Subject: Soldering machine for cable works

We build small production machines for cable works. Several of them still solder USB-C leads by hand: one person juggles plug, two stripped wires, iron and solder, and the joints vary. We need a semi-automatic benchtop soldering machine, 300 a year. The operator lays the plug and wires in place, starts the cycle with both hands still on the wires, and the machine brings heat and solder.

The plug's shell is 8.25 x 2.4 x 10.5 mm. Its two pads are 2.6 mm apart and take cores 1.5 mm across. Other connectors will follow. Each pad needs at least 1 mm³ of solder, fed at up to 20 mm/s. The wire is 1.0 mm, at times 0.5 to 1.2, on 1 kg reels 66 mm across and 66 wide with a 19 mm bore. The iron may rest on the joint with 6 N at most. During loading the hot tip must stay 30 mm above the plug, and other moving parts 10 mm.

Please use our stock 150 W station: 220 V, 50 Hz, tip up to 480 °C. Its case is 135 wide, 110 high and 195 deep, weighs 3.1 kg, and its front leans back 12 degrees. The iron's grip has a neck 18 mm across and 17 long; allow 0.2 kg for iron and lead. Benches have air at 0.25 to 0.4 MPa and fume extraction hoses of 30 mm bore.

The whole machine must fit in 500 wide, 550 deep and 500 high, and weigh under 25 kg so that two people can lift it. Fume and spare solder must not stay at the joint. Changing the reel and emptying waste solder should need no tools, and a line leader must be able to change the settings at the machine.

We are a small machine and sheet-metal shop. At this volume we won't buy moulds or press tools, and we have no machine for brushing panel edges.

---

**What the brief sets**

Three loads matter: at most 6 N on the joint, a 0.2 kg iron that hangs well clear of its guide, and an air supply that may be anywhere from 0.25 to 0.4 MPa. Heat matters too, because the tip runs at up to 480 °C beside the solder feed.

**1. Two bays side by side**

The working line, from fixture to solder reel, is 447 mm long. With the 195 mm station behind it, the machine would be 642 deep, over the 550 allowed. So the base is 400 x 470, with the working line in the left half and the station in a 200 mm console on the right. The console leans back 12 degrees to match the station's front. Screen, start/stop button and emergency stop sit above the station.

**2. A base that holds threads and dowels**

The base is 12 mm aluminium 6061: 40 x 47 x 1.2 cm x 2.7 g/cm³ = 6.1 kg. The same plate in steel would weigh 17.7 kg and bring the machine to about 32 kg. At 12 mm it takes blind dowel holes and full M4 threads.

**3. Lifting the iron by air**

The iron needs only two end positions, and the lower one is set once for each connector. An electric axis would add a motor, a driver and a homing switch for that one travel. An air cylinder with a 20 mm bore and 8 mm rod gives 264 mm² x 0.4 MPa = 105 N, and 66 N at 0.25 MPa, against about 5 N of carriage. Its stroke is 40 mm, of which 35 is used as set. A long nut on the upper rod sets the lower end.

There is no brake, so without air the carriage, iron and rod would sink onto fingers that are loading a plug, with (0.5 + 0.13) kg x 9.8 = 6.2 N. A spring round the long nut holds them up. Its rate is 70,000 x 1.4⁴ / (8 x 16.4³ x 13) = 0.59 N/mm. It is 82 mm long when free and 63 at the top of the stroke, where it gives 11 N. That leaves about 5 N for the push of the iron's lead, still to be measured. If a connector needs the full 40 mm, the spring gives 8 N at the top. At the bottom it takes 32 N, so 34 of the 66 N remain at 0.25 MPa. It seats on a collar below the nut's flats, which stay free for the spanner. The thrusts below leave the spring out.

**4. Keeping 105 N off the joint**

Turning the pressure down does not work: 6 N on 264 mm² is 0.023 MPa, below the regulator's lowest setting of 0.05. Against the spring it would take about 0.12, but then 6 N is a small difference between larger forces, and the seals' friction can be as large. The spring pushes on the rod, not the carriage, so it doesn't change the force on the joint. Instead the carriage hangs on a T-headed coupling in a slot 2 mm higher than the head. Once the tip lands, the rod runs on about 1 mm and only weight presses. The carriage is about 0.3 kg without the iron, so 0.5 kg x 9.8 = 4.9 N with the heaviest one.

**5. Guiding a tip that hangs off to one side**

The iron stands 46 mm left of the rod and 67 in front. A round rod could turn, and one degree at that 81 mm radius moves the tip 1.4 mm. A 15 mm profile rail on a 40 x 20 column does the guiding instead. The iron's weight puts only 2 N x 81 mm = 0.16 N m on its block. If the stop is set too low, the full thrust gives 105 N x 81 mm = 8.5 N m. Blocks of this size carry around 20 N m, to be confirmed with the supplier. A shoulder screw below the rail keeps the block on it while the cylinder is out.

**6. A separate lift for the solder outlet**

An outlet fixed to the iron's carriage would leave the joint only when the iron does, so the needle would stay in the heat while the tip finishes the melt. The outlet therefore has its own twin-rod cylinder, whose two rods stop the needle from turning. It gives 2 x 50.3 mm² x 0.4 MPa = 40 N upward, 25 N at 0.25 MPa, for about 0.1 kg. An M8 screw limits its 20 mm stroke to 10. The needle is stainless because it works beside the tip, and it is silver-soldered into a screw-in nozzle so that both are changed together.

**7. Metering solder**

A stepper drives a 12 mm knurled wheel directly. The wheel turns 52 degrees forward and 24 back, a net 2.9 mm of 1.0 mm wire: 2.3 mm³ with its flux core, or 1.15 on each pad. One full step is 0.19 mm. At 210 degrees a second the wire runs at 22 mm/s.

The pinch spring's rate is 70,000 x 0.8⁴ / (8 x 5.2³ x 7) = 3.6 N/mm. Pressed 2.5 mm, it gives 9 N, and lever arms of 56 and 27 mm make that 19 N on the wire. The motor's 0.3 N m at 6 mm radius is 50 N, so the wire slips before the motor stalls and no gearbox is needed. A full reel drags with about 1 N (10 N x 0.3 x 9.35 / 28).

**8. Clearing fume and spare solder**

A 30 mm stainless tube opens behind the raised tip. A brass air pipe comes forward past the iron, turns back and blows across the tip into that tube. Solder strikes a baffle in a stainless box and drops into a drawer. The extraction hose goes on the box's rear spigot.

**9. Holding plug and wires**

The shell sits in an 8.4 x 10.7 pocket under a spring clip, and a comb with a 2.6 mm pitch leads the cores onto the pads. The nest is a separate piece on a slotted foot, so another connector needs another nest and clip, and perhaps another tip.

**10. Power, control and hoses**

The 24 V supply gives 2.2 A and about 1.2 is used. A pedal starts the cycle and leaves both hands free. The touch screen changes the settings. The green button cuts the valves and the stepper driver; the valves' rest position lifts both cylinders. A red emergency stop to its left, about 230 mm from the joint, is wired in series and cuts the same line. The board must drop the cycle when that line goes dead and wait for the pedal, so that releasing the stop moves nothing down; the input and control program for this aren't in the model yet. Power supply, terminal block, driver and board sit on one panel at the back of the console. Air tubes and the iron's lead leave the hood through slots with grommets, and the lead arches behind the handle with slack for the whole lift.

**Making it at 300 a year**

- Base, column, carriage, arm, head plate and fixture: milled 6061. Inside corners in the outlines are rounded for the cutter.
- Coupling, lift collar, guides, nozzle, needle holder and spindle: turned from bar.
- Cabinet: 1.5 mm DC01, laser-cut, folded, welded and powder coated. Its mounting screws pass through 5.8 mm holes under large washers, because a welded cabinet's nuts will not land exactly.
- Dross box: 1 mm stainless 304, folded and TIG welded.
- Air pipe and needle: bent tube.
- Panel edges: most panels are too large for the tumbler, so edges within reach of a hand are dressed on the grinder or chamfered on the mill. That costs labour.
- Bought: cylinders, rail, valves, flow controls, regulator, stepper, driver, supply, screen, emergency stop, lamp, station and iron.

**Assembly and service**

1. Fit feet and dowels, then the column, screwed from below.
2. Fit the shoulder screw, rail, block and carriage plate.
3. Fit the spring and the long nut with its collar to the cylinder's upper rod. Hang the cylinder's coupling in the slot and screw the cylinder to the column.
4. Fit the stop screw, then the head plate with outlet cylinder and fume tube, then the needle from the front.
5. Fit arm, iron, clamp cap and air pipe.
6. Fit dross box, feeder and reel stand, screwed from above.
7. Lower the finished cabinet over them and screw it from below. Slide in the station from the front.
8. Fit the electrical panel from the back, wire it and close the cover.
9. Load the reel and drawer from the left, fit the fixture, and set both stops.

Reel collar and drawer need no tools. The needle and its nozzle unscrew as one piece.

**Check against the brief**

- Size: met. 445 wide over the pressure gauge, 477 deep over the rear sockets, 417 high with the rod up. The left side must be kept free for reel and drawer.
- Mass under 25 kg: met by estimate at about 20 kg; to be weighed.
- Force on the joint: to be tested. The weight gives 4.9 N, and the stiffness of the iron's lead may add to it. This holds only while the rod's overrun stays within 2 mm; beyond that the cylinder presses on the plug, so this setting is the machine's most sensitive one, and a setting gauge for each nest has to be worked out before release.
- Clearance when loading: met while the air is on. The tip is 34 mm above the plug and the needle 13. Without air the spring holds the tip there only if the iron's lead pushes with less than about 5 N, still to be measured, and the needle can sink 10 mm, to 3, which misses the 10 asked. The outlet slide must get a return spring of its own.
- Solder: speed met by calculation at 22 mm/s. Volume not yet: a flux core of 2 to 3% by weight fills about 12 to 18% of the wire, which leaves 0.95 to 1.0 of the 1.15 mm³ a pad. The net feed must rise from 28 to at least 30 degrees, or about 34 with a margin for an uneven split; the split between pads is to be tested.
- Wire sizes: 1.0 mm suits the needle. 1.2 mm has only 0.05 mm to spare in the nozzle's 1.25 mm eye, and 0.5 mm may buckle in the wide bores. Both are to be tested; a size that fails needs its own nozzle, needle and guides.
- Reel: met; the spindle is 18.7 mm for the 19 mm bore, and its 91 mm length takes reel and collar (66 + 16).
- Station, iron, 220 V and 480 °C: met; the 135 mm case stands in the 200 mm bay, and the 16 mm arm fits the 17 mm neck. The station takes 150 W; the 24 V side adds about 29 W.
- Air from 0.25 to 0.4 MPa: met for both lifts; the blast is to be tested at 0.25.
- Plug and wires: met; the 8.4 x 10.7 pocket takes the 8.25 x 10.5 shell, and 1.6 mm slots the 1.5 mm cores.
- Fume and spare solder: to be tested. The tube's lower edge is 24 mm above the joint, so fume must first rise to it.
- Extraction hose, settings and tool-free emptying: met. Hands-free start: met with a bought pedal, plugged in at the back.
- Shop limits: met, with hand dressing of edges as the price.

Weak spots: the cycle runs on timers, so nothing notices an empty reel or a slipping wire; a wire-motion sensor must be added at the feeder. The lift spring has only about 5 N to spare for the push of the iron's lead, which is still to be measured, and only 2 N if a connector needs the full 40 mm. There is no guard, and the emergency stop is not enough while both hands hold wires beside a 480 °C tip with up to 105 N behind it. A light guard that passes only the wires must close before either lift can come down; how the guard closes, and the cycle time it takes, have to be worked out and put through the risk assessment. The model that follows doesn't have the guard, and it can't be released until the guard is in.

design.py (build123d, millimetres) builds the pieces and their assembly, and ends with product, the parts list, where each made piece names the folder of its shop programs. Its other words: bodies: what moves as one, the first standing still; joins: how the copies of a body hold; joints: a tree, each at 0 in the pose drawn; holds_by: the pair that keeps a setting, or hand, or load; stops: copies that meet at the end of a range; couples: gears, screws, belts and cables; springs: their two ends; cables: drawn only; order: each copy with the way it comes from, and how far; show: about six seconds of the product at work; comes_out: pulls right out; in_place: wound, tied or threaded where it sits; yearly: how many are made in a year; spec: the ratings, loads, sizes and flows of such a product; aside: pushed off its place meanwhile; drives: what moves each axis; tools: tool points with their payload. Part 1 of 4:

FILE: design.py
"""Semi-automatic benchtop soldering machine: an air-driven iron, an air-driven solder outlet and a stepper wire feeder."""
import math

from build123d import *


# ---- Base
BASE_W, BASE_D, BASE_T, BASE_R, BASE_CHAMFER = 400, 470, 12, 3, 1
FOOT_D, FOOT_H, FOOT_WEB = 30, 15, 6
DECK = FOOT_H + BASE_T
FEET = [(x, y) for y in (-188, 188) for x in (-164, 164)]
DOWEL_D, DOWEL_L, DOWEL_SLIP, LEAD_IN, SLIP = 4, 16, 4.1, 0.4, 0.05
SETTING_HOLE, LARGE_WASHER = 5.8, (4.3, 12, 1)  # an M4 screw of the welded cabinet or the station may stand 0.9 off its hole

# ---- Column, rail and iron lift
COLUMN_X, COLUMN_Y, COLUMN_W, COLUMN_T, COLUMN_H = -54, -103, 40, 20, 225
COLUMN_SCREWS, COLUMN_DOWELS = (-6.5, 6.5), (-15, 15)
RAIL_W, RAIL_T, RAIL_L, RAIL_Z, RAIL_PITCH = 15, 10, 120, 84, 40  # MGN15 rail
RAIL_HOLES = [RAIL_PITCH * (k + 0.5) for k in range(3)]
BLOCK_W, BLOCK_L, BLOCK_H, BLOCK_SEAL, BLOCK_Z = 32, 42, 16, 3, 144  # MGN15C block
BLOCK_HOLES = [(x, z) for z in (-10, 10) for x in (-12.5, 12.5)]
END_SCREW_Z = 74
END_SCREW_SHOULDER, END_SCREW_THREAD, END_SCREW_NECK = 10, 9.5, 2  # ISO 7379 shoulder screw: its head stands higher than the rail and catches the block
COLUMN_PAD = 8  # carries the cylinder
LIFT_W, LIFT_T, LIFT_L, LIFT_CAP, LIFT_Z = 40, 26, 89, 9, 221  # MDJ20 free-mount cylinder
LIFT_BORE, LIFT_ROD, LIFT_STROKE, LIFT_FLOOR, LIFT_PISTON = 20, 8, 40, 16, 24
LIFT_HOLES, LIFT_PORTS = [(-8, 10), (8, 10)], (18, 78)
LIFT_UP, LIFT_DOWN = 30, 5  # travel as the stroke nut is set
LIFT_Y = COLUMN_Y - COLUMN_PAD - LIFT_T / 2
LIFT_TOP = LIFT_Z + LIFT_L + LIFT_CAP
ROD_END, ROD_SHOULDER, ROD_STEP, ROD_TOP = 175, 189, 336, 387
BUFFER_T, STROKE_NUT_D, STROKE_NUT_L, STROKE_NUT_THREAD = 4, 13, 44, 14
STROKE_NUT_Z = LIFT_TOP + BUFFER_T + LIFT_DOWN
LIFT_COLLAR_D, LIFT_COLLAR_T, LIFT_COLLAR_AT = 21, 8, 24  # sits on the stroke nut, below its flats
LIFT_SPRING_D, LIFT_SPRING_WIRE, LIFT_SPRING_COILS, LIFT_SPRING_FITTED, LIFT_SPRING_FREE = 17.8, 1.4, 13, BUFFER_T + LIFT_DOWN + LIFT_COLLAR_AT, 82  # holds the rod up without air
COUPLING_Z, COUPLING_L, COUPLING_D, COUPLING_HEAD_D, COUPLING_HEAD_T, COUPLING_THREAD = 168, 15, 10, 14, 4, 9.5
COUPLING_FLATS, COUPLING_FLATS_L, T_SLOT_L, T_SLOT_W = 9, 5, 20, 10.6
FLOAT = 2  # the carriage hangs on the coupling's head: once the tip has landed the rod runs on, and only the weight of carriage and iron, at most 4.9 N, presses on the work

# ---- Carriage, arm and iron
IRON_X, IRON_Y, TIP_Z = -100, -191, 79
CARRIAGE_Y, CARRIAGE_T, CARRIAGE_W, CARRIAGE_Z, CARRIAGE_TOP, WING_Z = COLUMN_Y - BLOCK_H, 10, 42, 128, 176, 156
SEAT_W, SEAT_L, SEAT_H, SEAT_LIP, SEAT_PLAY = 36, 28, 17, 1.5, 0.1
SEAT_SCREWS, SEAT_SCREW_DROP, ARM_SCREWS = (-12, 12), 9, (-21, -7)
SEAT_Y = CARRIAGE_Y - CARRIAGE_T
ARM_Z, ARM_T, ARM_W, ARM_L, ARM_SLOT_L = 183, 16, 24, 69, 31
CLAMP_W, CLAMP_BACK, CLAMP_FRONT, CLAMP_GAP, CLAMP_SCREWS = 38, 19, 15, 1, (-13, 13)
GRIP_D, HANDLE_D, HANDLE_TOP, RELIEF_L, CORD_D = 18, 15.5, 217, 34, 4.5
TIP_NOTCH = (1, 0.7)  # parts the melt between the two pads
INSIDE_R = 3.5  # milled inside corners

# ---- Head plate, fume pipe, blast pipe and outlet lift
PLATE_Y, PLATE_T, PLATE_TOP, PLATE_LEFT, PLATE_RIGHT = -117, 10, 138, -177, -78
PLATE_LEG, PLATE_KNEE_Z, PLATE_WING, PLATE_WING_Z, PLATE_CHAMFER = -126, 56, -164, 85, 2
PLATE_MID = (PLATE_LEG + PLATE_RIGHT) / 2
PLATE_SCREWS, PLATE_DOWELS = (-9, 9), (-19, 19)
NEEDLE_SLOT_W, NEEDLE_SLOT_Z = 9, 66
PIPE_D, PIPE_WALL, PIPE_Z, PIPE_MOUTH, PIPE_L, PIPE_MITRE, PIPE_PLAY = 30, 1, 114, -181, 125, 40, 0.2
PIPE_NOTCH_W, PIPE_NOTCH_Y = 20, -5  # the iron passes here
HOSE_D, HOSE_Y, HOSE_L, HOSE_CLIPS = 34, -75, 36, (-70, -50)
BLAST_D, BLAST_WALL, BLAST_X, BLAST_Z, BLAST_TAIL = 4, 0.75, -84.5, 130.5, 14
BLAST_LEAD, BLAST_SWING, BLAST_DIP, BLAST_RUN, BLAST_ROLL, BLAST_R, BLAST_JET = 44, -26, 24, 52, -24, 6, 6
THROTTLE_L, THROTTLE_SOCKET = 32, 11
THROTTLE_Y = PLATE_Y + PLATE_T + BLAST_TAIL - THROTTLE_SOCKET
OUTLET_X, OUTLET_W, OUTLET_T, OUTLET_L, OUTLET_Z = -153, 41, 17, 64, 105  # TN10 twin-rod cylinder
OUTLET_RODS, OUTLET_HOLES, OUTLET_HOLE_Z, OUTLET_PORTS = (-9, 9), (-17, 17), 26, (16, 53)
OUTLET_STROKE, OUTLET_DOWN, YOKE_T, YOKE_GAP, YOKE_HOLES = 20, 10, 6, 2, (-15, 15)
OUTLET_Y = PLATE_Y + PLATE_T + OUTLET_T / 2
BRACKET_T, BRACKET_W, BRACKET_LEFT, BRACKET_NOSE = 10, 15, -20, 9
BRACKET_BACK, BRACKET_SCREW = 21, 15.5  # the holder's set screw stands behind the cylinder and is reached from the left
BRACKET_Z = OUTLET_Z - YOKE_GAP - YOKE_T
NEEDLE_Z = BRACKET_Z - BRACKET_T / 2
HOLDER_D, HOLDER_BORE, HOLDER_L, HOLDER_Y, HOLDER_PLAY = 6, 2.4, 74, -146, 0.1  # wider inside than the guide tube
GUIDE_TUBE_D, GUIDE_SOCKET, GUIDE_SOCKET_SPARE, FUNNEL_ANGLE = 4, 8, 1.5, 60  # PTFE tube 4 x 2
NOZZLE_L, NOZZLE_KNURL, NOZZLE_NECK, NOZZLE_NECK_D, NOZZLE_NOSE = 24, 5, 8, 3.6, 2.8
NOZZLE_THREAD, NOZZLE_STUB, NOZZLE_PILOT, NOZZLE_FUNNEL, NOZZLE_EYE, NOZZLE_SOCKET = 6, 8.5, 3.1, 2.7, 1.25, 21.5  # the eye is under the needle's bore, so the wire meets no ledge
NEEDLE_D, NEEDLE_WALL, NEEDLE_RUN, NEEDLE_SLOPE, NEEDLE_R, NEEDLE_END = 1.8, 0.25, NOZZLE_SOCKET + 1, 18, 20, 7  # 15 gauge
NEEDLE_Y = HOLDER_Y - NOZZLE_L + NOZZLE_SOCKET
STOP_BOLT_L = 55

# ---- Dross box: the blast strikes the baffle that closes its back, beside the outlet, and the solder drops into the drawer
BOX_X, BOX_Y, BOX_W, BOX_D, BOX_H, BOX_T, BOX_SEAM = -82, 11, 76, 48, 109, 1, 0.4
BOX_FOOT, BOX_SCREWS, BOX_SCREW_Y = 19, (-30, -7), 10
SPIGOT_L, SPIGOTS = 40, [(IRON_X, BOX_Y - BOX_D - 16), (BOX_X + 16, BOX_Y - 18)]
DRAWER_H, DRAWER_PLAY, DRAWER_LIP = 32, 0.4, 12  # pulls out to the left

# ---- Fixture
FIXTURE_L, FIXTURE_W, FIXTURE_T, TOWER_W, TOWER_H, NEST_T = 54, 36, 10, 15, 36, 12
FIXTURE_SLOTS, FIXTURE_SLOT_X, FIXTURE_SHIFT, FIXTURE_HOLE_X = (-12, 12), 38, 5, 22
NEST_SCREWS, NEST_SCREW_SEAT, NEST_THREAD = (-11, 6), 15, 6
PLUG_W, PLUG_L, PLUG_DEPTH, PLUG_Y, PLUG_CORNER = 8.4, 10.7, 2.4, 3, 2.2  # takes a USB-C plug's shell, 8.25 x 2.4 x 10.5, between two stops
PADDLE_L, PADDLE_DEPTH, PADDLE_RELIEF = 5.5, 1.5, 5.4  # its 0.6 paddle lies on two ledges under the tip
COMB_W, COMB_PITCH, COMB_DEPTH = 1.6, 2.6, 1.4  # leads two 1.5 cores level onto the pads
CLIP_W, CLIP_T, CLIP_R, CLIP_SCREW_Z, CLIP_SLOPE, CLIP_LIP, CLIP_LIP_ANGLE = 10, 0.3, 1.6, 4.5, 16, 2, 30
CLIP_Y, CLIP_DIP, CLIP_SET = 6.5, 0.6, 5  # overbent by 5 degrees onto the lowered land; the shell lifts it off and is held down with 5 N

# ---- Solder feeder and reel
WIRE_D, WIRE_X, WIRE_Z, FEED_Y, WIRE_ENDS = 1, -140, 90, 60, (-17, 60)
WHEEL_D, WHEEL_L, WHEEL_KNURL, WHEEL_HUB, WHEEL_SCREW = 12, 17, 9, 11, 13
TRACK_W, TRACK_D, WIRE_SINK = 0.4, 11.4, 0.09  # a groove in the knurl centres the wire
WHEEL_Z = WIRE_Z - (WIRE_D + WHEEL_D) / 2 + WIRE_SINK
FRAME_X, FRAME_T, FRAME_HALF, FRAME_TOP, FRAME_EAR, FRAME_FOOT = WIRE_X - 12, 2, 43, 110, 22, 24
EAR_Z, FRAME_SCREWS, FRAME_SCREW_X = (80, 97), (-30, 30), -15
MOTOR_W, MOTOR_L, MOTOR_PILOT, MOTOR_SHAFT, MOTOR_SHAFT_L = 42.3, 40, 22, 5, 24  # NEMA 17
MOTOR_HOLES = [(a, b) for a in (-15.5, 15.5) for b in (-15.5, 15.5)]
IDLER_D, IDLER_W = 13, 5  # 624 bearing
IDLER_Z = WIRE_Z + (WIRE_D + IDLER_D) / 2
PIVOT_Y, PIVOT_Z, PIVOT_D, PIVOT_COLLAR, BUSH_BORE = FEED_Y + 27, 103, 5, 2.5, 3.2
LEVER_T, LEVER_H, LEVER_NOSE, LEVER_TAIL, LEVER_BOSS, LEVER_OPEN = 6, 10, 86, 16, 1, 3.5
LEVER_X = FRAME_X + PIVOT_COLLAR
NOSE_RELIEF, NOSE_RELIEF_FROM = 2, 38  # lets the lever close on 0.5 mm wire
SPRING_Y, SPRING_D, SPRING_WIRE, SPRING_COILS, SPRING_FITTED, SPRING_FREE = FEED_Y - 29, 6, 0.8, 7, 14.5, 17
GAP_SCREW_Y, GAP_SCREW_AIR = FEED_Y - FRAME_HALF + FRAME_T / 2, 0.5  # the screw lands only when the wire has run out
POST_D, POST_L, POST_STUD, POST_Z = 8, 8, 7, 91
GUIDE_HEAD_D, GUIDE_HEAD_L, GUIDE_THREAD, GUIDE_D, GUIDE_CONE, GUIDE_NOSE = 12, 8, 11, 6.4, 8, 3.2
GUIDE_SEAT, GUIDE_SEAT_L = 9, 1.8  # a shoulder centres each guide in its reamed ear
INLET_L, INLET_FUNNEL, INLET_BORES = 26, 8, (1.5, 1.6)
OUTLET_GUIDE_L, GUIDE_FUNNEL, GUIDE_EYE, GUIDE_EYE_L, GUIDE_BORE, GUIDE_PORT, TUBE_FITTING_L = 38, 2.6, 1.4, 12, 4.1, 6, 12
REEL_Y, REEL_Z, REEL_D, REEL_W, REEL_BORE, REEL_CORE, REEL_FLANGE, COIL_D = 205, 72, 66, 66, 19, 25, 2.5, 56  # 1 kg reel
SPINDLE_D, SPINDLE_L, SPINDLE_COLLAR_D, SPINDLE_COLLAR, SPINDLE_PLAY, SPINDLE_THREAD = 18.7, 95, 25, 4, 0.5, 16  # takes reels to 86 across and 76 wide
COLLAR_D, COLLAR_T, COLLAR_SCREW = 30, 16, 11
REEL_POST, REEL_POST_T, REEL_POST_W, REEL_POST_SCREWS = (60, 30), 5, 30, [(19, y) for y in (-8, 8)]  # stock angle
SPINDLE_X, COLLAR_X = WIRE_X + (REEL_W + SPINDLE_PLAY) / 2 + SPINDLE_COLLAR, WIRE_X - (REEL_W + SPINDLE_PLAY) / 2

# ---- Cabinet
SHEET, BEND_R, LIP = 1.5, 1.5, 20
PANEL_BREAK = 0.3  # every cut edge of the cabinet that a hand meets is broken by this before coating
BAY_W, ROOF_Z, HOOD_Y, HOOD_Z, CONSOLE_Y, CONSOLE_LEAN = BASE_W / 2, 295, 12, 197, -45, 12
BACK_Y = BASE_D / 2 - SHEET
NUT_INSET, LEFT_FEET, CONSOLE_FEET = 10.5, (30, 85), (-20, 210)
REEL_BAY, REEL_BAY_R = (105, 130), 15  # the left wall is open here: the reel goes on and the wire is threaded from outside
LEFT_BACK, CONSOLE_BACK = (212, 278), (48, 163, 278)
CORD_SLOT, CORD_SLOT_W, CORD_SLOT_L = (-103, 245), 17, 87
TUBE_SLOT, TUBE_SLOT_W, TUBE_SLOT_L = (-66, 244), 36, 62
SCREEN_W, SCREEN_H, SCREEN_S, SCREEN_PROUD, SCREEN_CUT, SCREEN_DEPTH = 138, 86, 212, 5, (132, 80), 30
SCREEN_FACE, DISPLAY, SCREEN_CLIPS = (131, 78), (97, 55), (-40, 40)
BUTTON_S, BUTTON_HOLE, BUTTON_D, BUTTON_CAP = 140, 22.3, 30, 23.5  # 22 mm panel button
EMERGENCY_X, EMERGENCY_D, EMERGENCY_PLATE = -60, 40, 44  # beside the green button, on the fixture's side
CORD_HOLE, CORD_HOLE_D = (86, 20), 18
CORD_RIM, CORD_CLIP_AT, CORD_CLIP_HOLE, CORD_CLIP_DROP = 1, (-96, 40), 4.8, 10  # the iron's lead has split grommets, and a clip behind the slot
CORD_SLACK = [((-130, -25, 313), (-0.2, -0.45, 1)), ((-123, -78, 349), (0.2, -1, 0))]  # behind the handle the lead arches, with slack for the whole lift
STATION_W, STATION_H, STATION_ARCH, STATION_CHORD, STATION_PROUD, STATION_L, STATION_RIM = 135, 103, 7, 80, 10, 185, 9.5
STATION_FEET = [(x, y) for x in (-50, 50) for y in (30, 160)]
STATION_SOCKET, STATION_ROCKER, STATION_WINDOW, STATION_KEYS = (38.5, 22), (-40, 23.5), (0, 69.5), [(x, 41.5) for x in (-15.5, 0, 15.5)]
LAMP_FOOT, LAMP_NECK_D, LAMP_HEAD_D, LAMP_HEAD_L, LAMP_RIB = (28, 40), 10, 31, 72, 3.5
LAMP_NECK, LAMP_AIM = (-16, -170, 220), Vector(-27, -12, -66).normalized()
LAMP_CURVE = [(31, 36, 340), (34, 16, 376), (35, -25, 390), (29, -75, 371), (21, -108, 339), (10, -135, 299), (-1, -155, 262)]

# ---- Electrics and air
PANEL_Y, PANEL_W, PANEL_TOP, PANEL_FOOT, PANEL_FOOT_L, PANEL_SCREWS = 168, 158, 265, (-56, 56), 50, (-45, 0, 45)  # comes out at the back
PANEL_FACE = PANEL_Y + SHEET
SUPPLY_AT, SUPPLY, SUPPLY_HOLES = (75.5, 79), (99, 82, 30), (-27.5, 27.5)  # LRS-50 case
SUPPLY_THREAD = 3  # no screw may enter the LRS-50's underside further, as its mains board lies behind
DRIVER_AT, DRIVER, DRIVER_HOLES = (71, 153), (86, 55, 21), (-39.5, 39.5)
STRIP_AT, STRIP_PITCH, STRIP_L, STRIP_H, STRIP_HOLES, STRIP_WAYS = (150, 98), 10, 36, 13, (-19, 19), (-10.5, -3.5, 3.5, 10.5)
BOARD_AT, BOARD_W, BOARD_H, BOARD_T, BOARD_R, BOARD_LIFT = (118, 220), 110, 70, 1.6, 2, 8
BOARD_HOLES = [(x, y) for x in (-50, 0, 50) for y in (-30, 30)]
BOARD_Y = PANEL_Y + BOARD_LIFT
SOCKETS = {"iron valve": (38, 27), "blast valve": (25, 27), "outlet valve": (12, 27), "button": (-11, 27), "lamp": (-22, 27), "screen": (-36, 27),
           "driver": (32, -27), "pedal": (12, -27), "supply": (-17, -29)}
STATION_CORD, INLET_AT, INLET_CUT, PEDAL_AT = (158, 43), (150, 140), (47, 27.5), (106, 222)
EARTH_AT, COVER_EARTH_AT, BASE_EARTH_AT = (205, 105), (168, 105), (128, 226)
EARTH_PAD_D = 14  # masked when coated: each toothed washer bites bare metal under its lug
VENT_L, VENT_W, VENT_X, VENT_PITCH, VENT_COUNT, VENT_ROWS = 45, 3.5, 40, 10, 8, (75, 160)
VENTS = [(VENT_X + VENT_PITCH * k, z) for k in range(VENT_COUNT) for z in VENT_ROWS]
LOOM_HOLE, IRON_CORD_HOLE, MOTOR_CORD_HOLE, AIR_HOLE = (208, 245), (85, 245), (FRAME_X - 32, FEED_Y), (130, 222)
BIG_GROMMET, SMALL_GROMMET, GLAND_HOLE, GLAND_L = 26, 12, 12.3, 22
MANIFOLD_AT, MANIFOLD, MANIFOLD_HOLES, VALVE_PITCH, VALVE_PORTS = (-72, 130), (80, 40, 30), (-33, 33), 22, (8.5, 21.5)
MANIFOLD_Z = HOOD_Z + SHEET
REGULATOR_AT, REGULATOR_W, REGULATOR_T, REGULATOR_HOLES = (205, AIR_HOLE[1]), 40, 32, (-10, 10)  # outside the left wall, dial outward
TUBE_D, FLOW_SOCKET_Z, FLOW_SOCKET_L, FITTING_L = 6, 8.5, 22, 16

# ---- Standard parts
PITCH = {3: 0.5, 4: 0.7, 5: 0.8, 6: 1, 8: 1.25}
CLEAR = {3: 3.4, 4: 4.5, 5: 5.5, 6: 6.6, 8: 8.4}
COUNTERBORE = {3: (6.5, 3.3), 4: (8, 4.5), 5: (9.5, 5.5)}
CAP_HEAD = {3: (5.5, 2.5), 4: (7, 3), 5: (8.5, 4), 6: (10, 5)}
BUTTON_HEAD = {3: (5.7, 1.65, 2), 4: (7.6, 2.2, 2.5)}
HEXAGON = {3: 5.5, 4: 7, 6: 10, 8: 13}
CLINCH = {3: (4.2, 6.3, 1.5), 4: (5.4, 7.9, 2)}

UP, DOWN, LEFT, RIGHT, FRONT, BACK = (0, 0, 1), (0, 0, -1), (-1, 0, 0), (1, 0, 0), (0, -1, 0), (0, 1, 0)
CUT, ON_BASE = Mode.SUBTRACT, (Align.CENTER, Align.CENTER, Align.MIN)


def at(x, y, z, way=UP, x_dir=None):
    """A place whose z axis points along way."""
    return Location(Plane((x, y, z), x_dir=x_dir or (BACK if abs(Vector(way).X) > 0.9 else RIGHT), z_dir=way))


def block(x, y, z, mode=Mode.ADD):
    with Locations((sum(x) / 2, sum(y) / 2, sum(z) / 2)):
        Box(abs(x[1] - x[0]), abs(y[1] - y[0]), abs(z[1] - z[0]), mode=mode)


def both(size):
    return -size / 2, size / 2


def rods(points, way, d, length, mode=Mode.ADD):
    with Locations(*[at(*p, way) for p in points]):
        Cylinder(d / 2, length, align=ON_BASE, mode=mode)


def drilled(points, way, d, depth, lead_in=0):
    rods(points, way, d, depth, CUT)
    if lead_in:
        with Locations(*[at(*p, way) for p in points]):
            Cone(d / 2 + lead_in, d / 2, lead_in, align=ON_BASE, mode=CUT)


def tapped(points, way, size, depth, spare=3):
    """Blind threads, with the tapping drill some spare pitches deeper."""
    drilled(points, way, size, depth)
    drilled(points, way, round(size - PITCH[size], 1), depth + spare * PITCH[size])


def funnel(point, way, mouth, bore):
    """A steep lead for the solder wire's cut end."""
    with Locations(at(*point, way)):
        Cone(mouth / 2, bore / 2, (mouth - bore) / 2 / math.tan(math.radians(FUNNEL_ANGLE / 2)), align=ON_BASE, mode=CUT)


def counterbored(points, way, size, depth):
    drilled(points, way, CLEAR[size], depth)
    drilled(points, way, *COUNTERBORE[size])


def turned(*profile, mode=Mode.ADD):
    """A round body about z from (diameter, z) corners."""
    with BuildSketch(Plane.XZ) as section:
        Polygon(*[(d / 2, z) for d, z in profile], align=None)
    revolve(section.sketch, Axis.Z, mode=mode)


def hexagon(flats, z, height, mode=Mode.ADD):
    with BuildSketch(Plane.XY.offset(z)) as outline:
        RegularPolygon(flats / 2, 6, major_radius=False)
    extrude(outline.sketch, height, mode=mode)


def pad(width, height, radius, z, depth, centres=((0, 0),), mode=Mode.ADD, plane=Plane.XY):
    with BuildSketch(plane.offset(z)) as outline:
        with Locations(*centres):
            RectangleRounded(width, height, radius)
    extrude(outline.sketch, depth, mode=mode)


def corner(sketch, x, y):
    return sketch.vertices().sort_by_distance((x, y, 0))[0]


def flange(start, end, onward, inward, length, t=SHEET, r=BEND_R, wider=0):
    """A square bend and its leg, from an edge of the sheet's outer face; length is over the outside, and a wider leg closes a corner."""
    across = Vector(onward).cross(Vector(inward))
    start, end = sorted((Vector(start), Vector(end)), key=across.dot)
    with BuildSketch(Plane(start, x_dir=onward, z_dir=across)) as section:
        with BuildLine():
            CenterArc((0, r + t), r + t, -90, 90)
            Polyline((r + t, r + t), (r + t, length), (r, length), (r, r + t))
            CenterArc((0, r + t), r, 0, -90)
            Line((0, t), (0, 0))
        make_face()
    extrude(section.sketch, (end - start).length, dir=across)
    if wider:
        with BuildSketch(Plane(start - across * wider, x_dir=onward, z_dir=across)) as leg:
            Polygon((r, r + 2 * t), (r + t, r + 2 * t), (r + t, length), (r, length), align=None)
        extrude(leg.sketch, (end - start).length + 2 * wider, dir=across)


def bent_path(start, heading, toward, moves):
    """The centre line of a bent tube: ("feed", mm), ("turn", degrees) and ("bend", degrees, radius)."""
    point, heading, toward, edges = Vector(start), Vector(heading), Vector(toward), []
    for word, amount, *radius in moves:
        if word == "feed":
            edges.append(Edge.make_line(point, point + heading * amount))
        elif word == "turn":
            toward = toward.rotate(Axis((0, 0, 0), heading), amount)
        else:
            axis, centre = Axis((0, 0, 0), heading.cross(toward)), point + toward * radius[0]
            edges.append(Edge.make_three_point_arc(point, *[centre - toward.rotate(axis, a) * radius[0] for a in (amount / 2, amount)]))
            heading, toward = heading.rotate(axis, amount), toward.rotate(axis, amount)
        point = edges[-1] @ 1
    return Wire(edges)


def bent_tube(moves, d, wall):
    with BuildPart() as tube:
        with BuildSketch(Plane.XZ):
            Circle(d / 2)
            Circle(d / 2 - wall, mode=CUT)
        sweep(path=bent_path((0, 0, 0), FRONT, DOWN, moves))
    return tube.part


# ======== Base, column and iron lift

COLUMN_MID = COLUMN_Y + COLUMN_T / 2
COLUMN_BOLTS = [(COLUMN_X + x, COLUMN_MID) for x in COLUMN_SCREWS]
PLATE_BOLTS = [(PLATE_MID + x, PLATE_Y + PLATE_T / 2) for x in PLATE_SCREWS]
DOWELS = [(COLUMN_X + x, COLUMN_MID) for x in COLUMN_DOWELS] + [(PLATE_MID + x, PLATE_Y + PLATE_T / 2) for x in PLATE_DOWELS]
REEL_BOLTS = [(SPINDLE_X + x, REEL_Y + y) for x, y in REEL_POST_SCREWS]
CABINET_BOLTS = [(NUT_INSET - BAY_W, y) for y in LEFT_FEET] + [(x, y) for x in (NUT_INSET, BAY_W - NUT_INSET) for y in CONSOLE_FEET]
STATION_BOLTS = [(BAY_W / 2 + x, CONSOLE_Y + y) for x, y in STATION_FEET]
FIXTURE_BOLTS = [(IRON_X + FIXTURE_SLOT_X, IRON_Y + y) for y in FIXTURE_SLOTS]
FEEDER_BOLTS = [(FRAME_X + FRAME_SCREW_X, FEED_Y + y) for y in FRAME_SCREWS]
BOX_BOLTS = [(BOX_X + x, BOX_Y + BOX_SCREW_Y) for x in BOX_SCREWS]
PANEL_BOLTS = [(BAY_W / 2 + x, PANEL_Y + PANEL_FOOT_L - 8) for x in PANEL_SCREWS]
BASE_THREADS = ((FEET, 6), ([(OUTLET_X, OUTLET_Y)], 8), (FIXTURE_BOLTS + PANEL_BOLTS + FEEDER_BOLTS + REEL_BOLTS + BOX_BOLTS + [BASE_EARTH_AT], 4))


def make_base():
    with BuildPart() as base:
        with BuildSketch():
            RectangleRounded(BASE_W, BASE_D, BASE_R)
        extrude(amount=-BASE_T)
        chamfer(base.faces().sort_by(Axis.Z)[-1].edges(), BASE_CHAMFER)
        for points, d in BASE_THREADS:
            drilled([(*p, 0) for p in points], DOWN, d, BASE_T)
        # screws from below
        for points, d in ((COLUMN_BOLTS, CLEAR[6]), (PLATE_BOLTS, CLEAR[5]), (CABINET_BOLTS + STATION_BOLTS, SETTING_HOLE)):
            drilled([(*p, 0) for p in points], DOWN, d, BASE_T)
        drilled([(*p, 0) for p in DOWELS], DOWN, DOWEL_D, DOWEL_L / 2 + 1, LEAD_IN)
        drilled([(*p, 0) for p in DOWELS], DOWN, DOWEL_D - 0.2, DOWEL_L / 2 + 1.6)
    return base.part


def make_foot():
    with BuildPart() as foot:
        turned((CLEAR[6], 0), (FOOT_D, 0), (FOOT_D - 5, -FOOT_H), (13, -FOOT_H), (13, -FOOT_WEB), (CLEAR[6], -FOOT_WEB))
    return foot.part


def make_column():
    with BuildPart() as column:
        block(both(COLUMN_W), (0, COLUMN_T), (0, COLUMN_H))
        block(both(COLUMN_W), (-COLUMN_PAD, 0), (LIFT_Z - DECK, COLUMN_H))
        tapped([(0, 0, RAIL_Z + z - DECK) for z in RAIL_HOLES], BACK, 3, 8)
        tapped([(0, 0, END_SCREW_Z - DECK)], BACK, 5, 12)
        tapped([(x, -COLUMN_PAD, LIFT_Z + z - DECK) for x, z in LIFT_HOLES], BACK, 5, 14)
        # foot screws and dowels
        tapped([(x, COLUMN_T / 2, 0) for x in COLUMN_SCREWS], UP, 6, 15)
        drilled([(x, COLUMN_T / 2, 0) for x in COLUMN_DOWELS], UP, DOWEL_SLIP, DOWEL_L / 2 + 2, LEAD_IN)
    return column.part


def rail_section(z, length, play, mode):
    with BuildSketch(Plane.XY.offset(z)) as section:
        with Locations((0, -RAIL_T / 2)):
            Rectangle(RAIL_W + 2 * play, RAIL_T + 2 * play)
        with Locations(*[(x, 3 - RAIL_T) for x in both(RAIL_W + 2 * play)]):
            Circle(1.3 - play, mode=CUT)
    extrude(section.sketch, length, mode=mode)


def make_rail():
    with BuildPart() as rail:
        rail_section(0, RAIL_L, 0, Mode.ADD)
        drilled([(0, -RAIL_T, z) for z in RAIL_HOLES], BACK, 3.5, RAIL_T)
        drilled([(0, -RAIL_T, z) for z in RAIL_HOLES], BACK, 6, 4.5)
    return rail.part


def make_rail_block():
    with BuildPart() as slider:
        block(both(BLOCK_W), (-BLOCK_H, -4), both(BLOCK_L - 2 * BLOCK_SEAL))
        rail_section(-BLOCK_L / 2, BLOCK_L, 0.03, CUT)
        drilled([(x, -BLOCK_H, z) for x, z in BLOCK_HOLES], BACK, 3, 4.5)
    return slider.part


def make_block_seal():
    with BuildPart() as seal:
        block(both(BLOCK_W - 1), (0.5 - BLOCK_H, -4), (0, BLOCK_SEAL))
        rail_section(0, BLOCK_SEAL, 0.1, CUT)
    return seal.part


def lift_section(length):
    with BuildSketch() as section:
        RectangleRounded(LIFT_W, LIFT_T, 1)
        with GridLocations(24.5, LIFT_T, 2, 2):
            Rectangle(3.4, 7, mode=CUT)
    extrude(section.sketch, length)


def make_lift_cylinder():
    with BuildPart() as barrel:
        lift_section(LIFT_L)
        drilled([(0, 0, 0)], UP, LIFT_ROD + 0.06, LIFT_L)
        drilled([(0, 0, LIFT_FLOOR)], UP, LIFT_BORE, LIFT_L - LIFT_FLOOR)
        drilled([(x, -LIFT_T / 2, z) for x, z in LIFT_HOLES], BACK, CLEAR[5], LIFT_T)
        drilled([(x, -LIFT_T / 2, z) for x, z in LIFT_HOLES], BACK, 9.3, 8)
        drilled([(LIFT_W / 2, 0, z) for z in LIFT_PORTS], LEFT, 5, 5)
        drilled([(LIFT_W / 2, 0, z) for z in LIFT_PORTS], LEFT, 2, LIFT_W / 2 - 6)
    return barrel.part


def make_lift_cylinder_cap():
    with BuildPart() as cap:
        lift_section(LIFT_CAP)
        chamfer(cap.faces().sort_by(Axis.Z)[0].edges(), 0.4)
        rods([(0, 0, 0)], DOWN, LIFT_BORE, LIFT_L - LIFT_FLOOR - LIFT_STROKE - LIFT_PISTON)
        drilled([(0, 0, LIFT_CAP)], DOWN, LIFT_ROD + 0.06, LIFT_L)
    return cap.part


def make_lift_rod():
    piston = LIFT_Z + LIFT_FLOOR + LIFT_STROKE - LIFT_UP - ROD_END
    with BuildPart() as rod:
        rods([(0, 0, 0)], UP, 6, ROD_TOP - ROD_END)
        rods([(0, 0, ROD_SHOULDER - ROD_END)], UP, LIFT_ROD, ROD_STEP - ROD_SHOULDER)
        rods([(0, 0, piston)], UP, 13, LIFT_PISTON)
        rods([(0, 0, piston + 5)], UP, LIFT_BORE - 0.06, LIFT_PISTON - 10)
    return rod.part


def make_stroke_nut():
    with BuildPart() as nut:
        rods([(0, 0, 0)], UP, STROKE_NUT_D, STROKE_NUT_L - 10)
        chamfer(nut.edges().filter_by(GeomType.CIRCLE), 0.5)
        hexagon(STROKE_NUT_D - 2, STROKE_NUT_L - 10, 10)
        drilled([(0, 0, 0)], UP, 6, STROKE_NUT_L)
        drilled([(0, 0, 0)], UP, LIFT_ROD + 0.5, STROKE_NUT_L - STROKE_NUT_THREAD)
    return nut.part


def make_lift_collar():
    with BuildPart() as collar:
        rods([(0, 0, 0)], UP, LIFT_COLLAR_D, LIFT_COLLAR_T)
        chamfer(collar.edges().filter_by(GeomType.CIRCLE), 0.5)
        drilled([(0, 0, 0)], UP, STROKE_NUT_D + 2 * SLIP, LIFT_COLLAR_T)
        drilled([(0, 0, LIFT_COLLAR_T / 2)], FRONT, 3, LIFT_COLLAR_D)
    return collar.part


def make_lift_spring():
    with BuildPart() as spring:
        rods([(0, 0, 0)], UP, LIFT_SPRING_D, LIFT_SPRING_FITTED)  # the room that the coils fill
        drilled([(0, 0, 0)], UP, LIFT_SPRING_D - 2 * LIFT_SPRING_WIRE, LIFT_SPRING_FITTED)
    return spring.part


def make_coupling():
    with BuildPart() as coupling:
        turned((0, 0), (COUPLING_HEAD_D - 0.6, 0), (COUPLING_HEAD_D, 0.3), (COUPLING_HEAD_D, COUPLING_HEAD_T - 0.3), (COUPLING_HEAD_D - 0.6, COUPLING_HEAD_T),
               (COUPLING_D, COUPLING_HEAD_T), (COUPLING_D, COUPLING_L), (0, COUPLING_L))
        tapped([(0, 0, COUPLING_L)], DOWN, 6, COUPLING_THREAD)
        for side in (-1, 1):
            block((side * COUPLING_FLATS / 2, side * COUPLING_D), both(COUPLING_D), (COUPLING_L - COUPLING_FLATS_L, COUPLING_L), CUT)
    return coupling.part


def make_carriage_plate():
    left, wing, root = -CARRIAGE_W / 2, IRON_X - COLUMN_X - SEAT_W / 2, IRON_X - COLUMN_X + SEAT_W / 2
    low, top, under, high, head = (z - BLOCK_Z for z in (CARRIAGE_Z, CARRIAGE_TOP, WING_Z, ARM_Z, COUPLING_Z + (COUPLING_HEAD_T - FLOAT) / 2))
    with BuildPart() as plate:
        with BuildSketch(Plane.XZ) as outline:
            Polygon((left, low), (-left, low), (-left, top), (root, top), (root, high), (wing, high), (wing, under), (left, under), align=None)
            fillet([corner(outline, left, under), corner(outline, root, top)], INSIDE_R)
            with Locations((0, head)):
                SlotOverall(T_SLOT_L, COUPLING_HEAD_T + FLOAT, mode=CUT)
                Rectangle(T_SLOT_W, top, align=(Align.CENTER, Align.MIN), mode=CUT)
        extrude(amount=CARRIAGE_T)
        counterbored([(x, -CARRIAGE_T, z) for x, z in BLOCK_HOLES], BACK, 3, CARRIAGE_T)
        drilled([(IRON_X - COLUMN_X + x, 0, high - SEAT_SCREW_DROP) for x in SEAT_SCREWS], FRONT, 4, CARRIAGE_T)
    return plate.part


def make_arm_seat():
    with BuildPart() as seat:
        block(both(SEAT_W), (-SEAT_L, 0), (-SEAT_H, SEAT_LIP))
        block(both(ARM_W + SEAT_PLAY), (-SEAT_L, 0), (0, SEAT_LIP), CUT)
        drilled([(0, y, 0) for y in ARM_SCREWS], DOWN, 5, SEAT_H)
        counterbored([(x, -SEAT_L, -SEAT_SCREW_DROP) for x in SEAT_SCREWS], BACK, 4, SEAT_L)
    return seat.part


def make_iron_arm():
    jaw, shank = CLAMP_W / 2, ARM_W / 2
    with BuildPart() as arm:
        with BuildSketch() as outline:
            Polygon((-jaw, CLAMP_GAP / 2), (jaw, CLAMP_GAP / 2), (jaw, CLAMP_BACK), (shank, CLAMP_BACK), (shank, ARM_L),
                    (-shank, ARM_L), (-shank, CLAMP_BACK), (-jaw, CLAMP_BACK), align=None)
            fillet([corner(outline, x, CLAMP_BACK) for x in (-shank, shank)], 4.5)
            Circle(GRIP_D / 2, mode=CUT)
            with Locations((0, SEAT_Y + sum(ARM_SCREWS) / 2 - IRON_Y)):
                SlotOverall(ARM_SLOT_L, CLEAR[5], rotation=90, mode=CUT)
        extrude(amount=ARM_T)
        tapped([(x, CLAMP_GAP / 2, ARM_T / 2) for x in CLAMP_SCREWS], BACK, 5, 12)
    return arm.part


def make_clamp_cap():
    with BuildPart() as cap:
        block(both(CLAMP_W), (-CLAMP_FRONT, -CLAMP_GAP / 2), (0, ARM_T))
        drilled([(0, 0, 0)], UP, GRIP_D, ARM_T)
        counterbored([(x, -CLAMP_FRONT, ARM_T / 2) for x in CLAMP_SCREWS], BACK, 5, CLAMP_FRONT)
    return cap.part


# ======== The iron, with z = 0 at the end of its tip

def make_iron_tip():
    with BuildPart() as tip:
        for z, width, depth in ((0, 4, 2), (17, 4, 6)):
            with BuildSketch(Plane.XY.offset(z)):
                RectangleRounded(width, depth, 0.4)
        loft()
        block(both(TIP_NOTCH[0]), both(6), (0, TIP_NOTCH[1]), CUT)
        turned((0, 17), (7, 17), (7, 22), (9, 22), (9, 25), (5, 25), (5, 42), (0, 42))
    return tip.part


def make_iron_heater():
    with BuildPart() as heater:
        turned((5, 25), (9, 25), (9, 46), (7, 48), (7, 82), (12, 82), (12, 110), (2, 110), (2, 42), (5, 42))
    return heater.part


def make_iron_sleeve():
    with BuildPart() as sleeve:
        turned((7, 20), (9.5, 20), (10.5, 21), (10.5, 64), (9.5, 64), (9.5, 22), (7, 22))
        with PolarLocations(5, 3, 30):
            block(both(3), both(1.2), (50, 60), CUT)
        turned((9.5, 64), (14, 64), (14, 76), (12, 76), (12, 82), (9.5, 82))
    return sleeve.part


def make_iron_ring_nut():
    with BuildPart() as ring:
        turned((10.5, 62.5), (17, 62.5), (20, 64.5), (20, 70), (18, 71), (14, 71), (14, 64), (10.5, 64))
        with PolarLocations(10.4, 18):
            rods([(0, 0, 62)], UP, 1.6, 10, CUT)
    return ring.part


def make_iron_grip():
    low, high = ARM_Z - TIP_Z, ARM_Z + ARM_T - TIP_Z
    with BuildPart() as grip:
        turned((12, 76), (19, 76), (21, 77.5), (22, 87), (24, 88), (24, 91), (23, 92), (25, 93), (25, 97), (22, 98), (22, low - 0.5), (GRIP_D, low - 0.5),
               (GRIP_D, high + 0.5), (23, high + 0.5), (23, high + 2), (19.5, high + 11), (14, high + 11), (14, 110), (12, 110))
    return grip.part


def make_iron_handle():
    neck = ARM_Z + ARM_T - TIP_Z + 11
    with BuildPart() as handle:
        turned((11, 110), (14, 110), (14, neck), (17, neck), (HANDLE_D, neck + 20), (HANDLE_D, HANDLE_TOP - 2), (14, HANDLE_TOP), (11, HANDLE_TOP))
    return handle.part


def make_iron_strain_relief():
    ribs = [(d - 0.45 * k, HANDLE_TOP + 5 + 3 * k + z) for k in range(9) for d, z in ((10.5, 0), (10.5, 1), (13.5, 1.2), (13.5, 2.8))]
    with BuildPart() as relief:
        turned((0, HANDLE_TOP - 8), (11, HANDLE_TOP - 8), (11, HANDLE_TOP), (14, HANDLE_TOP), (13.5, HANDLE_TOP + 4.8), *ribs, (9, HANDLE_TOP + RELIEF_L), (0, HANDLE_TOP + RELIEF_L))
    return relief.part


# ======== Head plate, pipes and outlet lift

def make_head_plate():
    left, right, leg, wing = (x - IRON_X for x in (PLATE_LEFT, PLATE_RIGHT, PLATE_LEG, PLATE_WING))
    top, knee, under, pipe = (z - DECK for z in (PLATE_TOP, PLATE_KNEE_Z, PLATE_WING_Z, PIPE_Z))
    with BuildPart() as plate:
        with BuildSketch(Plane.XZ) as outline:
            Polygon((leg, 0), (right, 0), (right, top), (left, top), (left, under), (wing, under), (leg, knee), align=None)
            fillet([corner(outline, leg, knee), corner(outline, wing, under)], 8)
            chamfer(corner(outline, left, top), PLATE_CHAMFER)
            with Locations((0, pipe)):
                Circle((PIPE_D + PIPE_PLAY) / 2, mode=CUT)
            SlotCenterPoint((0, (NEEDLE_SLOT_Z - DECK + pipe) / 2), (0, pipe), NEEDLE_SLOT_W, mode=CUT)
        extrude(amount=-PLATE_T)
        drilled([(OUTLET_X + x - IRON_X, 0, OUTLET_Z + OUTLET_HOLE_Z - DECK) for x in OUTLET_HOLES], BACK, 3, PLATE_T)
        drilled([(BLAST_X - IRON_X, 0, BLAST_Z - DECK)], BACK, BLAST_D + 0.2, PLATE_T)
        # set screws for both pipes, foot screws and dowels
        drilled([(0, PLATE_T / 2, top)], DOWN, 4, top - pipe)
        drilled([(BLAST_X - IRON_X, PLATE_T / 2, top)], DOWN, 3, PLATE_TOP - BLAST_Z)
        tapped([(PLATE_MID + x - IRON_X, PLATE_T / 2, 0) for x in PLATE_SCREWS], UP, 5, 10)
        drilled([(PLATE_MID + x - IRON_X, PLATE_T / 2, 0) for x in PLATE_DOWELS], UP, DOWEL_SLIP, DOWEL_L / 2 + 2, LEAD_IN)
    return plate.part


def make_fume_pipe():
    with BuildPart() as pipe:
        rods([(0, -PIPE_D, 0)], BACK, PIPE_D, PIPE_L + PIPE_D)
        drilled([(0, -PIPE_D, 0)], BACK, PIPE_D - 2 * PIPE_WALL, PIPE_L + PIPE_D)
        split(bisect_by=Plane.XZ.rotated((-PIPE_MITRE, 0, 0)), keep=Keep.BOTTOM)
        with BuildSketch():
            SlotCenterPoint((0, -PIPE_D / 2), (0, PIPE_NOTCH_Y), PIPE_NOTCH_W)
        extrude(amount=-PIPE_D, mode=CUT)
    return pipe.part


def make_hose_clip():
    with BuildPart() as clip:
        rods([(0, 0, 0)], UP, HOSE_D + 1.4, 8)
        rods([(-9, HOSE_D / 2 + 3.5, 4)], RIGHT, 7, 18)
        drilled([(0, 0, 0)], UP, HOSE_D, 8)
    return clip.part


BOX_FOLD, BOX_LAP = 2 * BOX_T, BOX_T - BOX_SEAM


def make_dross_box():
    """A tray on its edge, with y = 0 behind the baffle; its left side ends above the drawer."""
    (left, right), top, front = both(BOX_W - 2 * BOX_FOLD), BOX_H - BOX_FOLD, -BOX_D
    with BuildPart() as box:
        block((left, right), (front, front + BOX_T), (0, top))
        for start, end, onward in (((right, BOX_LAP), (right, top), RIGHT), ((left, top), (right, top), UP), ((left, DRAWER_H + DRAWER_PLAY + BOX_LAP), (left, top), LEFT)):
            flange(*[(x, front, z) for x, z in (start, end)], onward, BACK, BOX_D - BOX_T, BOX_T, BOX_T, BOX_LAP)
        drilled([(SPIGOTS[0][0] - BOX_X, front, PIPE_Z - DECK)], BACK, PIPE_D + PIPE_PLAY, BOX_T)
    return box.part


def make_dross_baffle():
    with BuildPart() as baffle:
        block(both(BOX_W), (-BOX_T, 0), (BOX_FOLD, BOX_H))
        flange(*[(x, -BOX_T, BOX_FOLD) for x in both(BOX_W)], DOWN, BACK, BOX_FOOT, BOX_T, BOX_T)
        drilled([(SPIGOTS[1][0] - BOX_X, 0, PIPE_Z - DECK)], FRONT, PIPE_D + PIPE_PLAY, BOX_T)
        drilled([(x, BOX_SCREW_Y, 0) for x in BOX_SCREWS], UP, CLEAR[4], BOX_T)
    return baffle.part


def make_dross_spigot():
    with BuildPart() as spigot:
        rods([(0, 0, 0)], BACK, PIPE_D, SPIGOT_L)
        drilled([(0, 0, 0)], BACK, PIPE_D - 2 * PIPE_WALL, SPIGOT_L)
    return spigot.part


def make_dross_drawer():
    width, length = BOX_D - 2 * (BOX_T + DRAWER_PLAY + BOX_FOLD), BOX_W - BOX_T
    with BuildPart() as drawer:
        block(both(width), (BOX_FOLD - length, -BOX_FOLD), (0, BOX_T))
        for x, onward in zip(both(width), (LEFT, RIGHT)):
            flange((x, BOX_FOLD - length, 0), (x, -BOX_FOLD, 0), onward, UP, DRAWER_H, BOX_T, BOX_T, BOX_LAP)
        for y, onward, height in ((-BOX_FOLD, BACK, DRAWER_H), (BOX_FOLD - length, FRONT, DRAWER_H - BOX_FOLD)):
            flange(*[(x, y, 0) for x in both(width)], onward, UP, height, BOX_T, BOX_T, BOX_LAP)
        flange(*[(x, BOX_T - length, DRAWER_H - BOX_FOLD) for x in both(width + 2 * BOX_LAP)], UP, FRONT, DRAWER_LIP, BOX_T, BOX_T)
    return drawer.part


BLAST_MOVES = [("feed", BLAST_TAIL + PLATE_T + BLAST_LEAD), ("turn", BLAST_SWING), ("bend", BLAST_DIP, BLAST_R), ("feed", BLAST_RUN),
               ("turn", BLAST_ROLL), ("bend", 180, BLAST_R), ("feed", BLAST_JET)]
NEEDLE_MOVES = [("feed", NEEDLE_RUN), ("bend", NEEDLE_SLOPE, NEEDLE_R), ("feed", NEEDLE_END)]


def make_blast_pipe():
    return bent_tube(BLAST_MOVES, BLAST_D, BLAST_WALL)


def make_solder_needle():
    return bent_tube(NEEDLE_MOVES, NEEDLE_D, NEEDLE_WALL)


def make_blast_throttle():
    grip, end = BLAST_D - 0.1, THROTTLE_L
    with BuildPart() as throttle:
        turned((grip, 0), (8.6, 0), (8.6, 2), (7, 2), (7, 3), (9.6, 3), (9.6, end - 3), (8, end - 3), (8, end - 2), (9.6, end - 2), (9.6, end),
               (3, end), (3, THROTTLE_SOCKET), (grip, THROTTLE_SOCKET))
        for y, d, length in ((3, 8, 5), (8, 3, 4), (12, 6, 4)):
            rods([(0, -y, end / 2)], FRONT, d, length)
    return throttle.part


def make_outlet_cylinder():
    with BuildPart() as barrel:
        pad(OUTLET_W, OUTLET_T, 1, 0, OUTLET_L)
        for side in (-1, 1):
            block(both(7), (side * (OUTLET_T / 2 - 2.5), side * OUTLET_T), (0, OUTLET_L), CUT)
        drilled([(0, -OUTLET_T / 2, 43)], BACK, 3, 4.5)
        drilled([(x, 0, 0) for x in OUTLET_RODS], UP, 6.06, OUTLET_L / 2)
        drilled([(x, 0, OUTLET_PORTS[0] - 2) for x in OUTLET_RODS], UP, 10, OUTLET_STROKE + 22)
        drilled([(x, 0, OUTLET_L) for x in OUTLET_RODS], DOWN, 11, 1.5)
        counterbored([(x, OUTLET_T / 2, OUTLET_HOLE_Z) for x in OUTLET_HOLES], FRONT, 3, OUTLET_T)
        drilled([(-OUTLET_W / 2, 0, z) for z in OUTLET_PORTS], RIGHT, 5, 4.5)
        drilled([(-OUTLET_W / 2, 0, z) for z in OUTLET_PORTS], RIGHT, 1.5, OUTLET_W - 12)
    return barrel.part


def make_outlet_rods():
    piston = OUTLET_PORTS[0] - 2 + OUTLET_STROKE
    with BuildPart() as yoke:
        pad(OUTLET_W - 1, OUTLET_T - 1, 1, -YOKE_GAP - YOKE_T, YOKE_T)
        rods([(x, 0, -YOKE_GAP) for x in OUTLET_RODS], UP, 6, YOKE_GAP + piston)
        rods([(x, 0, piston) for x in OUTLET_RODS], UP, 7.5, 22)
        rods([(x, 0, piston + 4) for x in OUTLET_RODS], UP, 9.94, 13)
        drilled([(x, 0, -YOKE_GAP) for x in YOKE_HOLES], DOWN, 3, YOKE_T)
    return yoke.part


def make_needle_bracket():
    reach, half = IRON_X - OUTLET_X, BRACKET_W / 2
    inner, outer = reach - BRACKET_NOSE, reach + BRACKET_NOSE
    with BuildPart() as bracket:
        with BuildSketch() as outline:
            Polygon((BRACKET_LEFT, -half), (outer, -half), (outer, BRACKET_BACK), (inner, BRACKET_BACK), (inner, half), (BRACKET_LEFT, half), align=None)
            fillet(corner(outline, inner, half), INSIDE_R)
        extrude(amount=-BRACKET_T)
        counterbored([(x, 0, -BRACKET_T) for x in YOKE_HOLES], UP, 3, BRACKET_T)
        drilled([(reach, -half, -BRACKET_T / 2)], BACK, HOLDER_D + HOLDER_PLAY, half + BRACKET_BACK, LEAD_IN)
        drilled([(inner, BRACKET_SCREW, -BRACKET_T / 2)], RIGHT, 3, BRACKET_NOSE)
    return bracket.part


def make_needle_holder():
    with BuildPart() as holder:
        turned((HOLDER_BORE, 0), (HOLDER_D, 0), (HOLDER_D, HOLDER_L - LEAD_IN), (HOLDER_D - 2 * LEAD_IN, HOLDER_L), (HOLDER_BORE, HOLDER_L))
        tapped([(0, 0, 0)], UP, 4, NOZZLE_THREAD + 0.7)
        tapped([(0, 0, HOLDER_L)], DOWN, GUIDE_TUBE_D, GUIDE_SOCKET, GUIDE_SOCKET_SPARE)  # the PTFE guide tube screws into this thread
    return holder.part


def make_needle_nozzle():
    with BuildPart() as nozzle:
        turned((NOZZLE_EYE, -NOZZLE_STUB), (NOZZLE_PILOT, -NOZZLE_STUB), (NOZZLE_PILOT, -NOZZLE_THREAD), (4, 0.45 - NOZZLE_THREAD), (4, -1.5), (NOZZLE_PILOT, -1.5), (NOZZLE_PILOT, 0),
               (HOLDER_D, 0), (HOLDER_D, NOZZLE_KNURL), (NOZZLE_NECK_D, NOZZLE_NECK), (NOZZLE_NOSE, NOZZLE_L), (NOZZLE_EYE, NOZZLE_L))
        funnel((0, 0, -NOZZLE_STUB), UP, NOZZLE_FUNNEL, NOZZLE_EYE)
        drilled([(0, 0, NOZZLE_L)], DOWN, NEEDLE_D + SLIP, NOZZLE_SOCKET)
    return nozzle.part

def make_flow_valve_stem():
    with BuildPart() as stem:
        turned((2, -3.5), (5, -3.5), (5, 0), (8, 0), (8, 2), (7, 2), (7, 14), (3, 14), (3, 22), (5.5, 22), (5.5, 26), (0, 26), (0, 10), (2, 10))
        hexagon(8, 14, 3)
        hexagon(6, 18.5, 2)
    return stem.part


def make_flow_valve():
    with BuildPart() as body:
        rods([(0, 0, 2)], UP, 10.5, 12)
        rods([(0, 0, FLOW_SOCKET_Z)], RIGHT, 8, 9)
        rods([(8, 0, FLOW_SOCKET_Z)], RIGHT, 11.5, FLOW_SOCKET_L - 11.5)
        drilled([(0, 0, 2)], UP, 7, 12)
    return body.part


def make_flow_valve_collar():
    with BuildPart() as collar:
        rods([(FLOW_SOCKET_L, 0, FLOW_SOCKET_Z)], LEFT, 12, 2)
        rods([(FLOW_SOCKET_L, 0, FLOW_SOCKET_Z)], LEFT, 9.5, 3.5)
    return collar.part


# ======== Fixture

def make_fixture_foot():
    with BuildPart() as foot:
        block((-TOWER_W / 2, FIXTURE_L - TOWER_W / 2), both(FIXTURE_W), (0, FIXTURE_T))
        block(both(TOWER_W), both(FIXTURE_W), (0, TOWER_H))
        for width, depth in ((CLEAR[4], FIXTURE_T), COUNTERBORE[4]):
            with BuildSketch(Plane.XY.offset(FIXTURE_T)):
                with Locations(*[(FIXTURE_SLOT_X, y) for y in FIXTURE_SLOTS]):
                    SlotCenterToCenter(FIXTURE_SHIFT, width)
            extrude(amount=-depth, mode=CUT)
        drilled([(FIXTURE_HOLE_X, y, 0) for y in FIXTURE_SLOTS], UP, CLEAR[3], FIXTURE_T)
        # nest screws
        drilled([(0, y, 0) for y in NEST_SCREWS], UP, CLEAR[3], TOWER_H)
        drilled([(0, y, 0) for y in NEST_SCREWS], UP, COUNTERBORE[3][0], TOWER_H - NEST_SCREW_SEAT)
    return foot.part


def make_fixture_nest():
    with BuildPart() as nest:
        block(both(TOWER_W), both(FIXTURE_W), (0, NEST_T))
        with BuildSketch(Plane.XY.offset(NEST_T)):
            with Locations((0, PLUG_Y + PLUG_L / 2)):
                Rectangle(PLUG_W, PLUG_L - PLUG_CORNER)
                with GridLocations(0, PLUG_L - PLUG_CORNER, 1, 2):
                    SlotOverall(PLUG_W + PLUG_CORNER, PLUG_CORNER)
            with Locations((0, PLUG_Y)):
                RectangleRounded(PADDLE_RELIEF, 2 * PADDLE_L, PLUG_CORNER / 2)
        extrude(amount=-PLUG_DEPTH, mode=CUT)
        block(both(TOWER_W), (PLUG_Y - PADDLE_L, PLUG_Y + PLUG_CORNER / 2), (NEST_T - PADDLE_DEPTH, NEST_T), CUT)
        block(both(TOWER_W), (PLUG_Y, FIXTURE_W / 2), (NEST_T - CLIP_DIP, NEST_T), CUT)
        for x in both(COMB_PITCH):
            block((x - COMB_W / 2, x + COMB_W / 2), (-FIXTURE_W / 2, 0), (NEST_T - COMB_DEPTH, NEST_T), CUT)
        tapped([(0, y, 0) for y in NEST_SCREWS], UP, 3, NEST_THREAD)
        tapped([(0, FIXTURE_W / 2, CLIP_SCREW_Z)], FRONT, 3, NEST_THREAD + 0.5)
    return nest.part


def make_plug_clip():
    """Its leg lies on the nest's rear face, and its heel bridges the pocket; drawn with no plug under it."""
    slope, wall, outside = math.radians(CLIP_SLOPE), FIXTURE_W / 2, CLIP_R + CLIP_T
    arm = (wall - CLIP_R - CLIP_Y - (CLIP_R + outside) * math.sin(slope)) / math.cos(slope)
    shoulder = NEST_T - CLIP_DIP + outside + arm * math.sin(slope) - (CLIP_R + outside) * math.cos(slope)
    with BuildPart() as clip:
        with BuildSketch(Plane.YZ):
            with BuildLine():
                leg = Line((wall, 0.5), (wall, shoulder))
                bow = JernArc(leg @ 1, leg % 1, CLIP_R, 90 + CLIP_SLOPE)
                reach = PolarLine(bow @ 1, arm, direction=bow % 1)
                heel = JernArc(reach @ 1, reach % 1, outside, -CLIP_SLOPE - CLIP_LIP_ANGLE)
                PolarLine(heel @ 1, CLIP_LIP, direction=heel % 1)
                offset(amount=CLIP_T, side=Side.RIGHT)
            make_face()
        extrude(amount=CLIP_W / 2, both=True)
        drilled([(0, wall, CLIP_SCREW_Z)], BACK, 3.2, CLIP_T)
    return clip.part


# ======== Solder feeder and reel

def make_feeder_frame(guide_hole=GUIDE_SEAT):
    bend, back = 2 * FRAME_T, -FRAME_T
    with BuildPart() as frame:
        with BuildSketch(Plane.YZ) as outline:
            with Locations((0, bend)):
                Rectangle(2 * (FRAME_HALF - bend), FRAME_TOP - DECK - bend, align=(Align.CENTER, Align.MIN))
            fillet(outline.vertices().group_by(Axis.Y)[-1], 3)
            with Locations((0, WHEEL_Z - DECK)):
                Circle(MOTOR_PILOT / 2 + 0.15, mode=CUT)
                with Locations(*MOTOR_HOLES):
                    Circle(CLEAR[3] / 2, mode=CUT)
            with Locations((PIVOT_Y - FEED_Y, PIVOT_Z - DECK)):
                Circle(CLINCH[3][0] / 2, mode=CUT)
            with Locations((SPRING_Y - FEED_Y, POST_Z - DECK)):
                Circle(2.1, mode=CUT)
        extrude(amount=back)
        flange(*[(0, y, bend) for y in both(2 * (FRAME_HALF - bend))], DOWN, LEFT, FRAME_FOOT, FRAME_T, FRAME_T)
        for side in (-1, 1):
            flange(*[(back, side * (FRAME_HALF - bend), z - DECK) for z in EAR_Z], (0, side, 0), RIGHT, FRAME_EAR, FRAME_T, FRAME_T)
        drilled([(WIRE_X - FRAME_X, -FRAME_HALF, WIRE_Z - DECK)], BACK, guide_hole, 2 * FRAME_HALF)
        drilled([(FRAME_SCREW_X, y, 0) for y in FRAME_SCREWS], UP, CLEAR[4], FRAME_T)
    return frame.part


def make_feed_motor():
    with BuildPart() as motor:
        for z, length, cut in ((0, 9, 3), (-9, MOTOR_L - 18, 6), (9 - MOTOR_L, 9, 3)):
            with BuildSketch(Plane.XY.offset(z)) as section:
                Rectangle(MOTOR_W, MOTOR_W)
                chamfer(section.vertices(), cut)
            extrude(amount=-length)
        rods([(0, 0, 0)], UP, MOTOR_PILOT, 2)
        block(both(16), (MOTOR_W / 2 - 1, MOTOR_W / 2 + 8), (5 - MOTOR_L, 15 - MOTOR_L))
        drilled([(0, 0, 2)], DOWN, MOTOR_SHAFT + 0.04, MOTOR_L - 1)
        drilled([(0, 0, -8)], DOWN, 26, MOTOR_L - 16)
        drilled([(*p, 0) for p in MOTOR_HOLES], DOWN, 3, 5)
    return motor.part
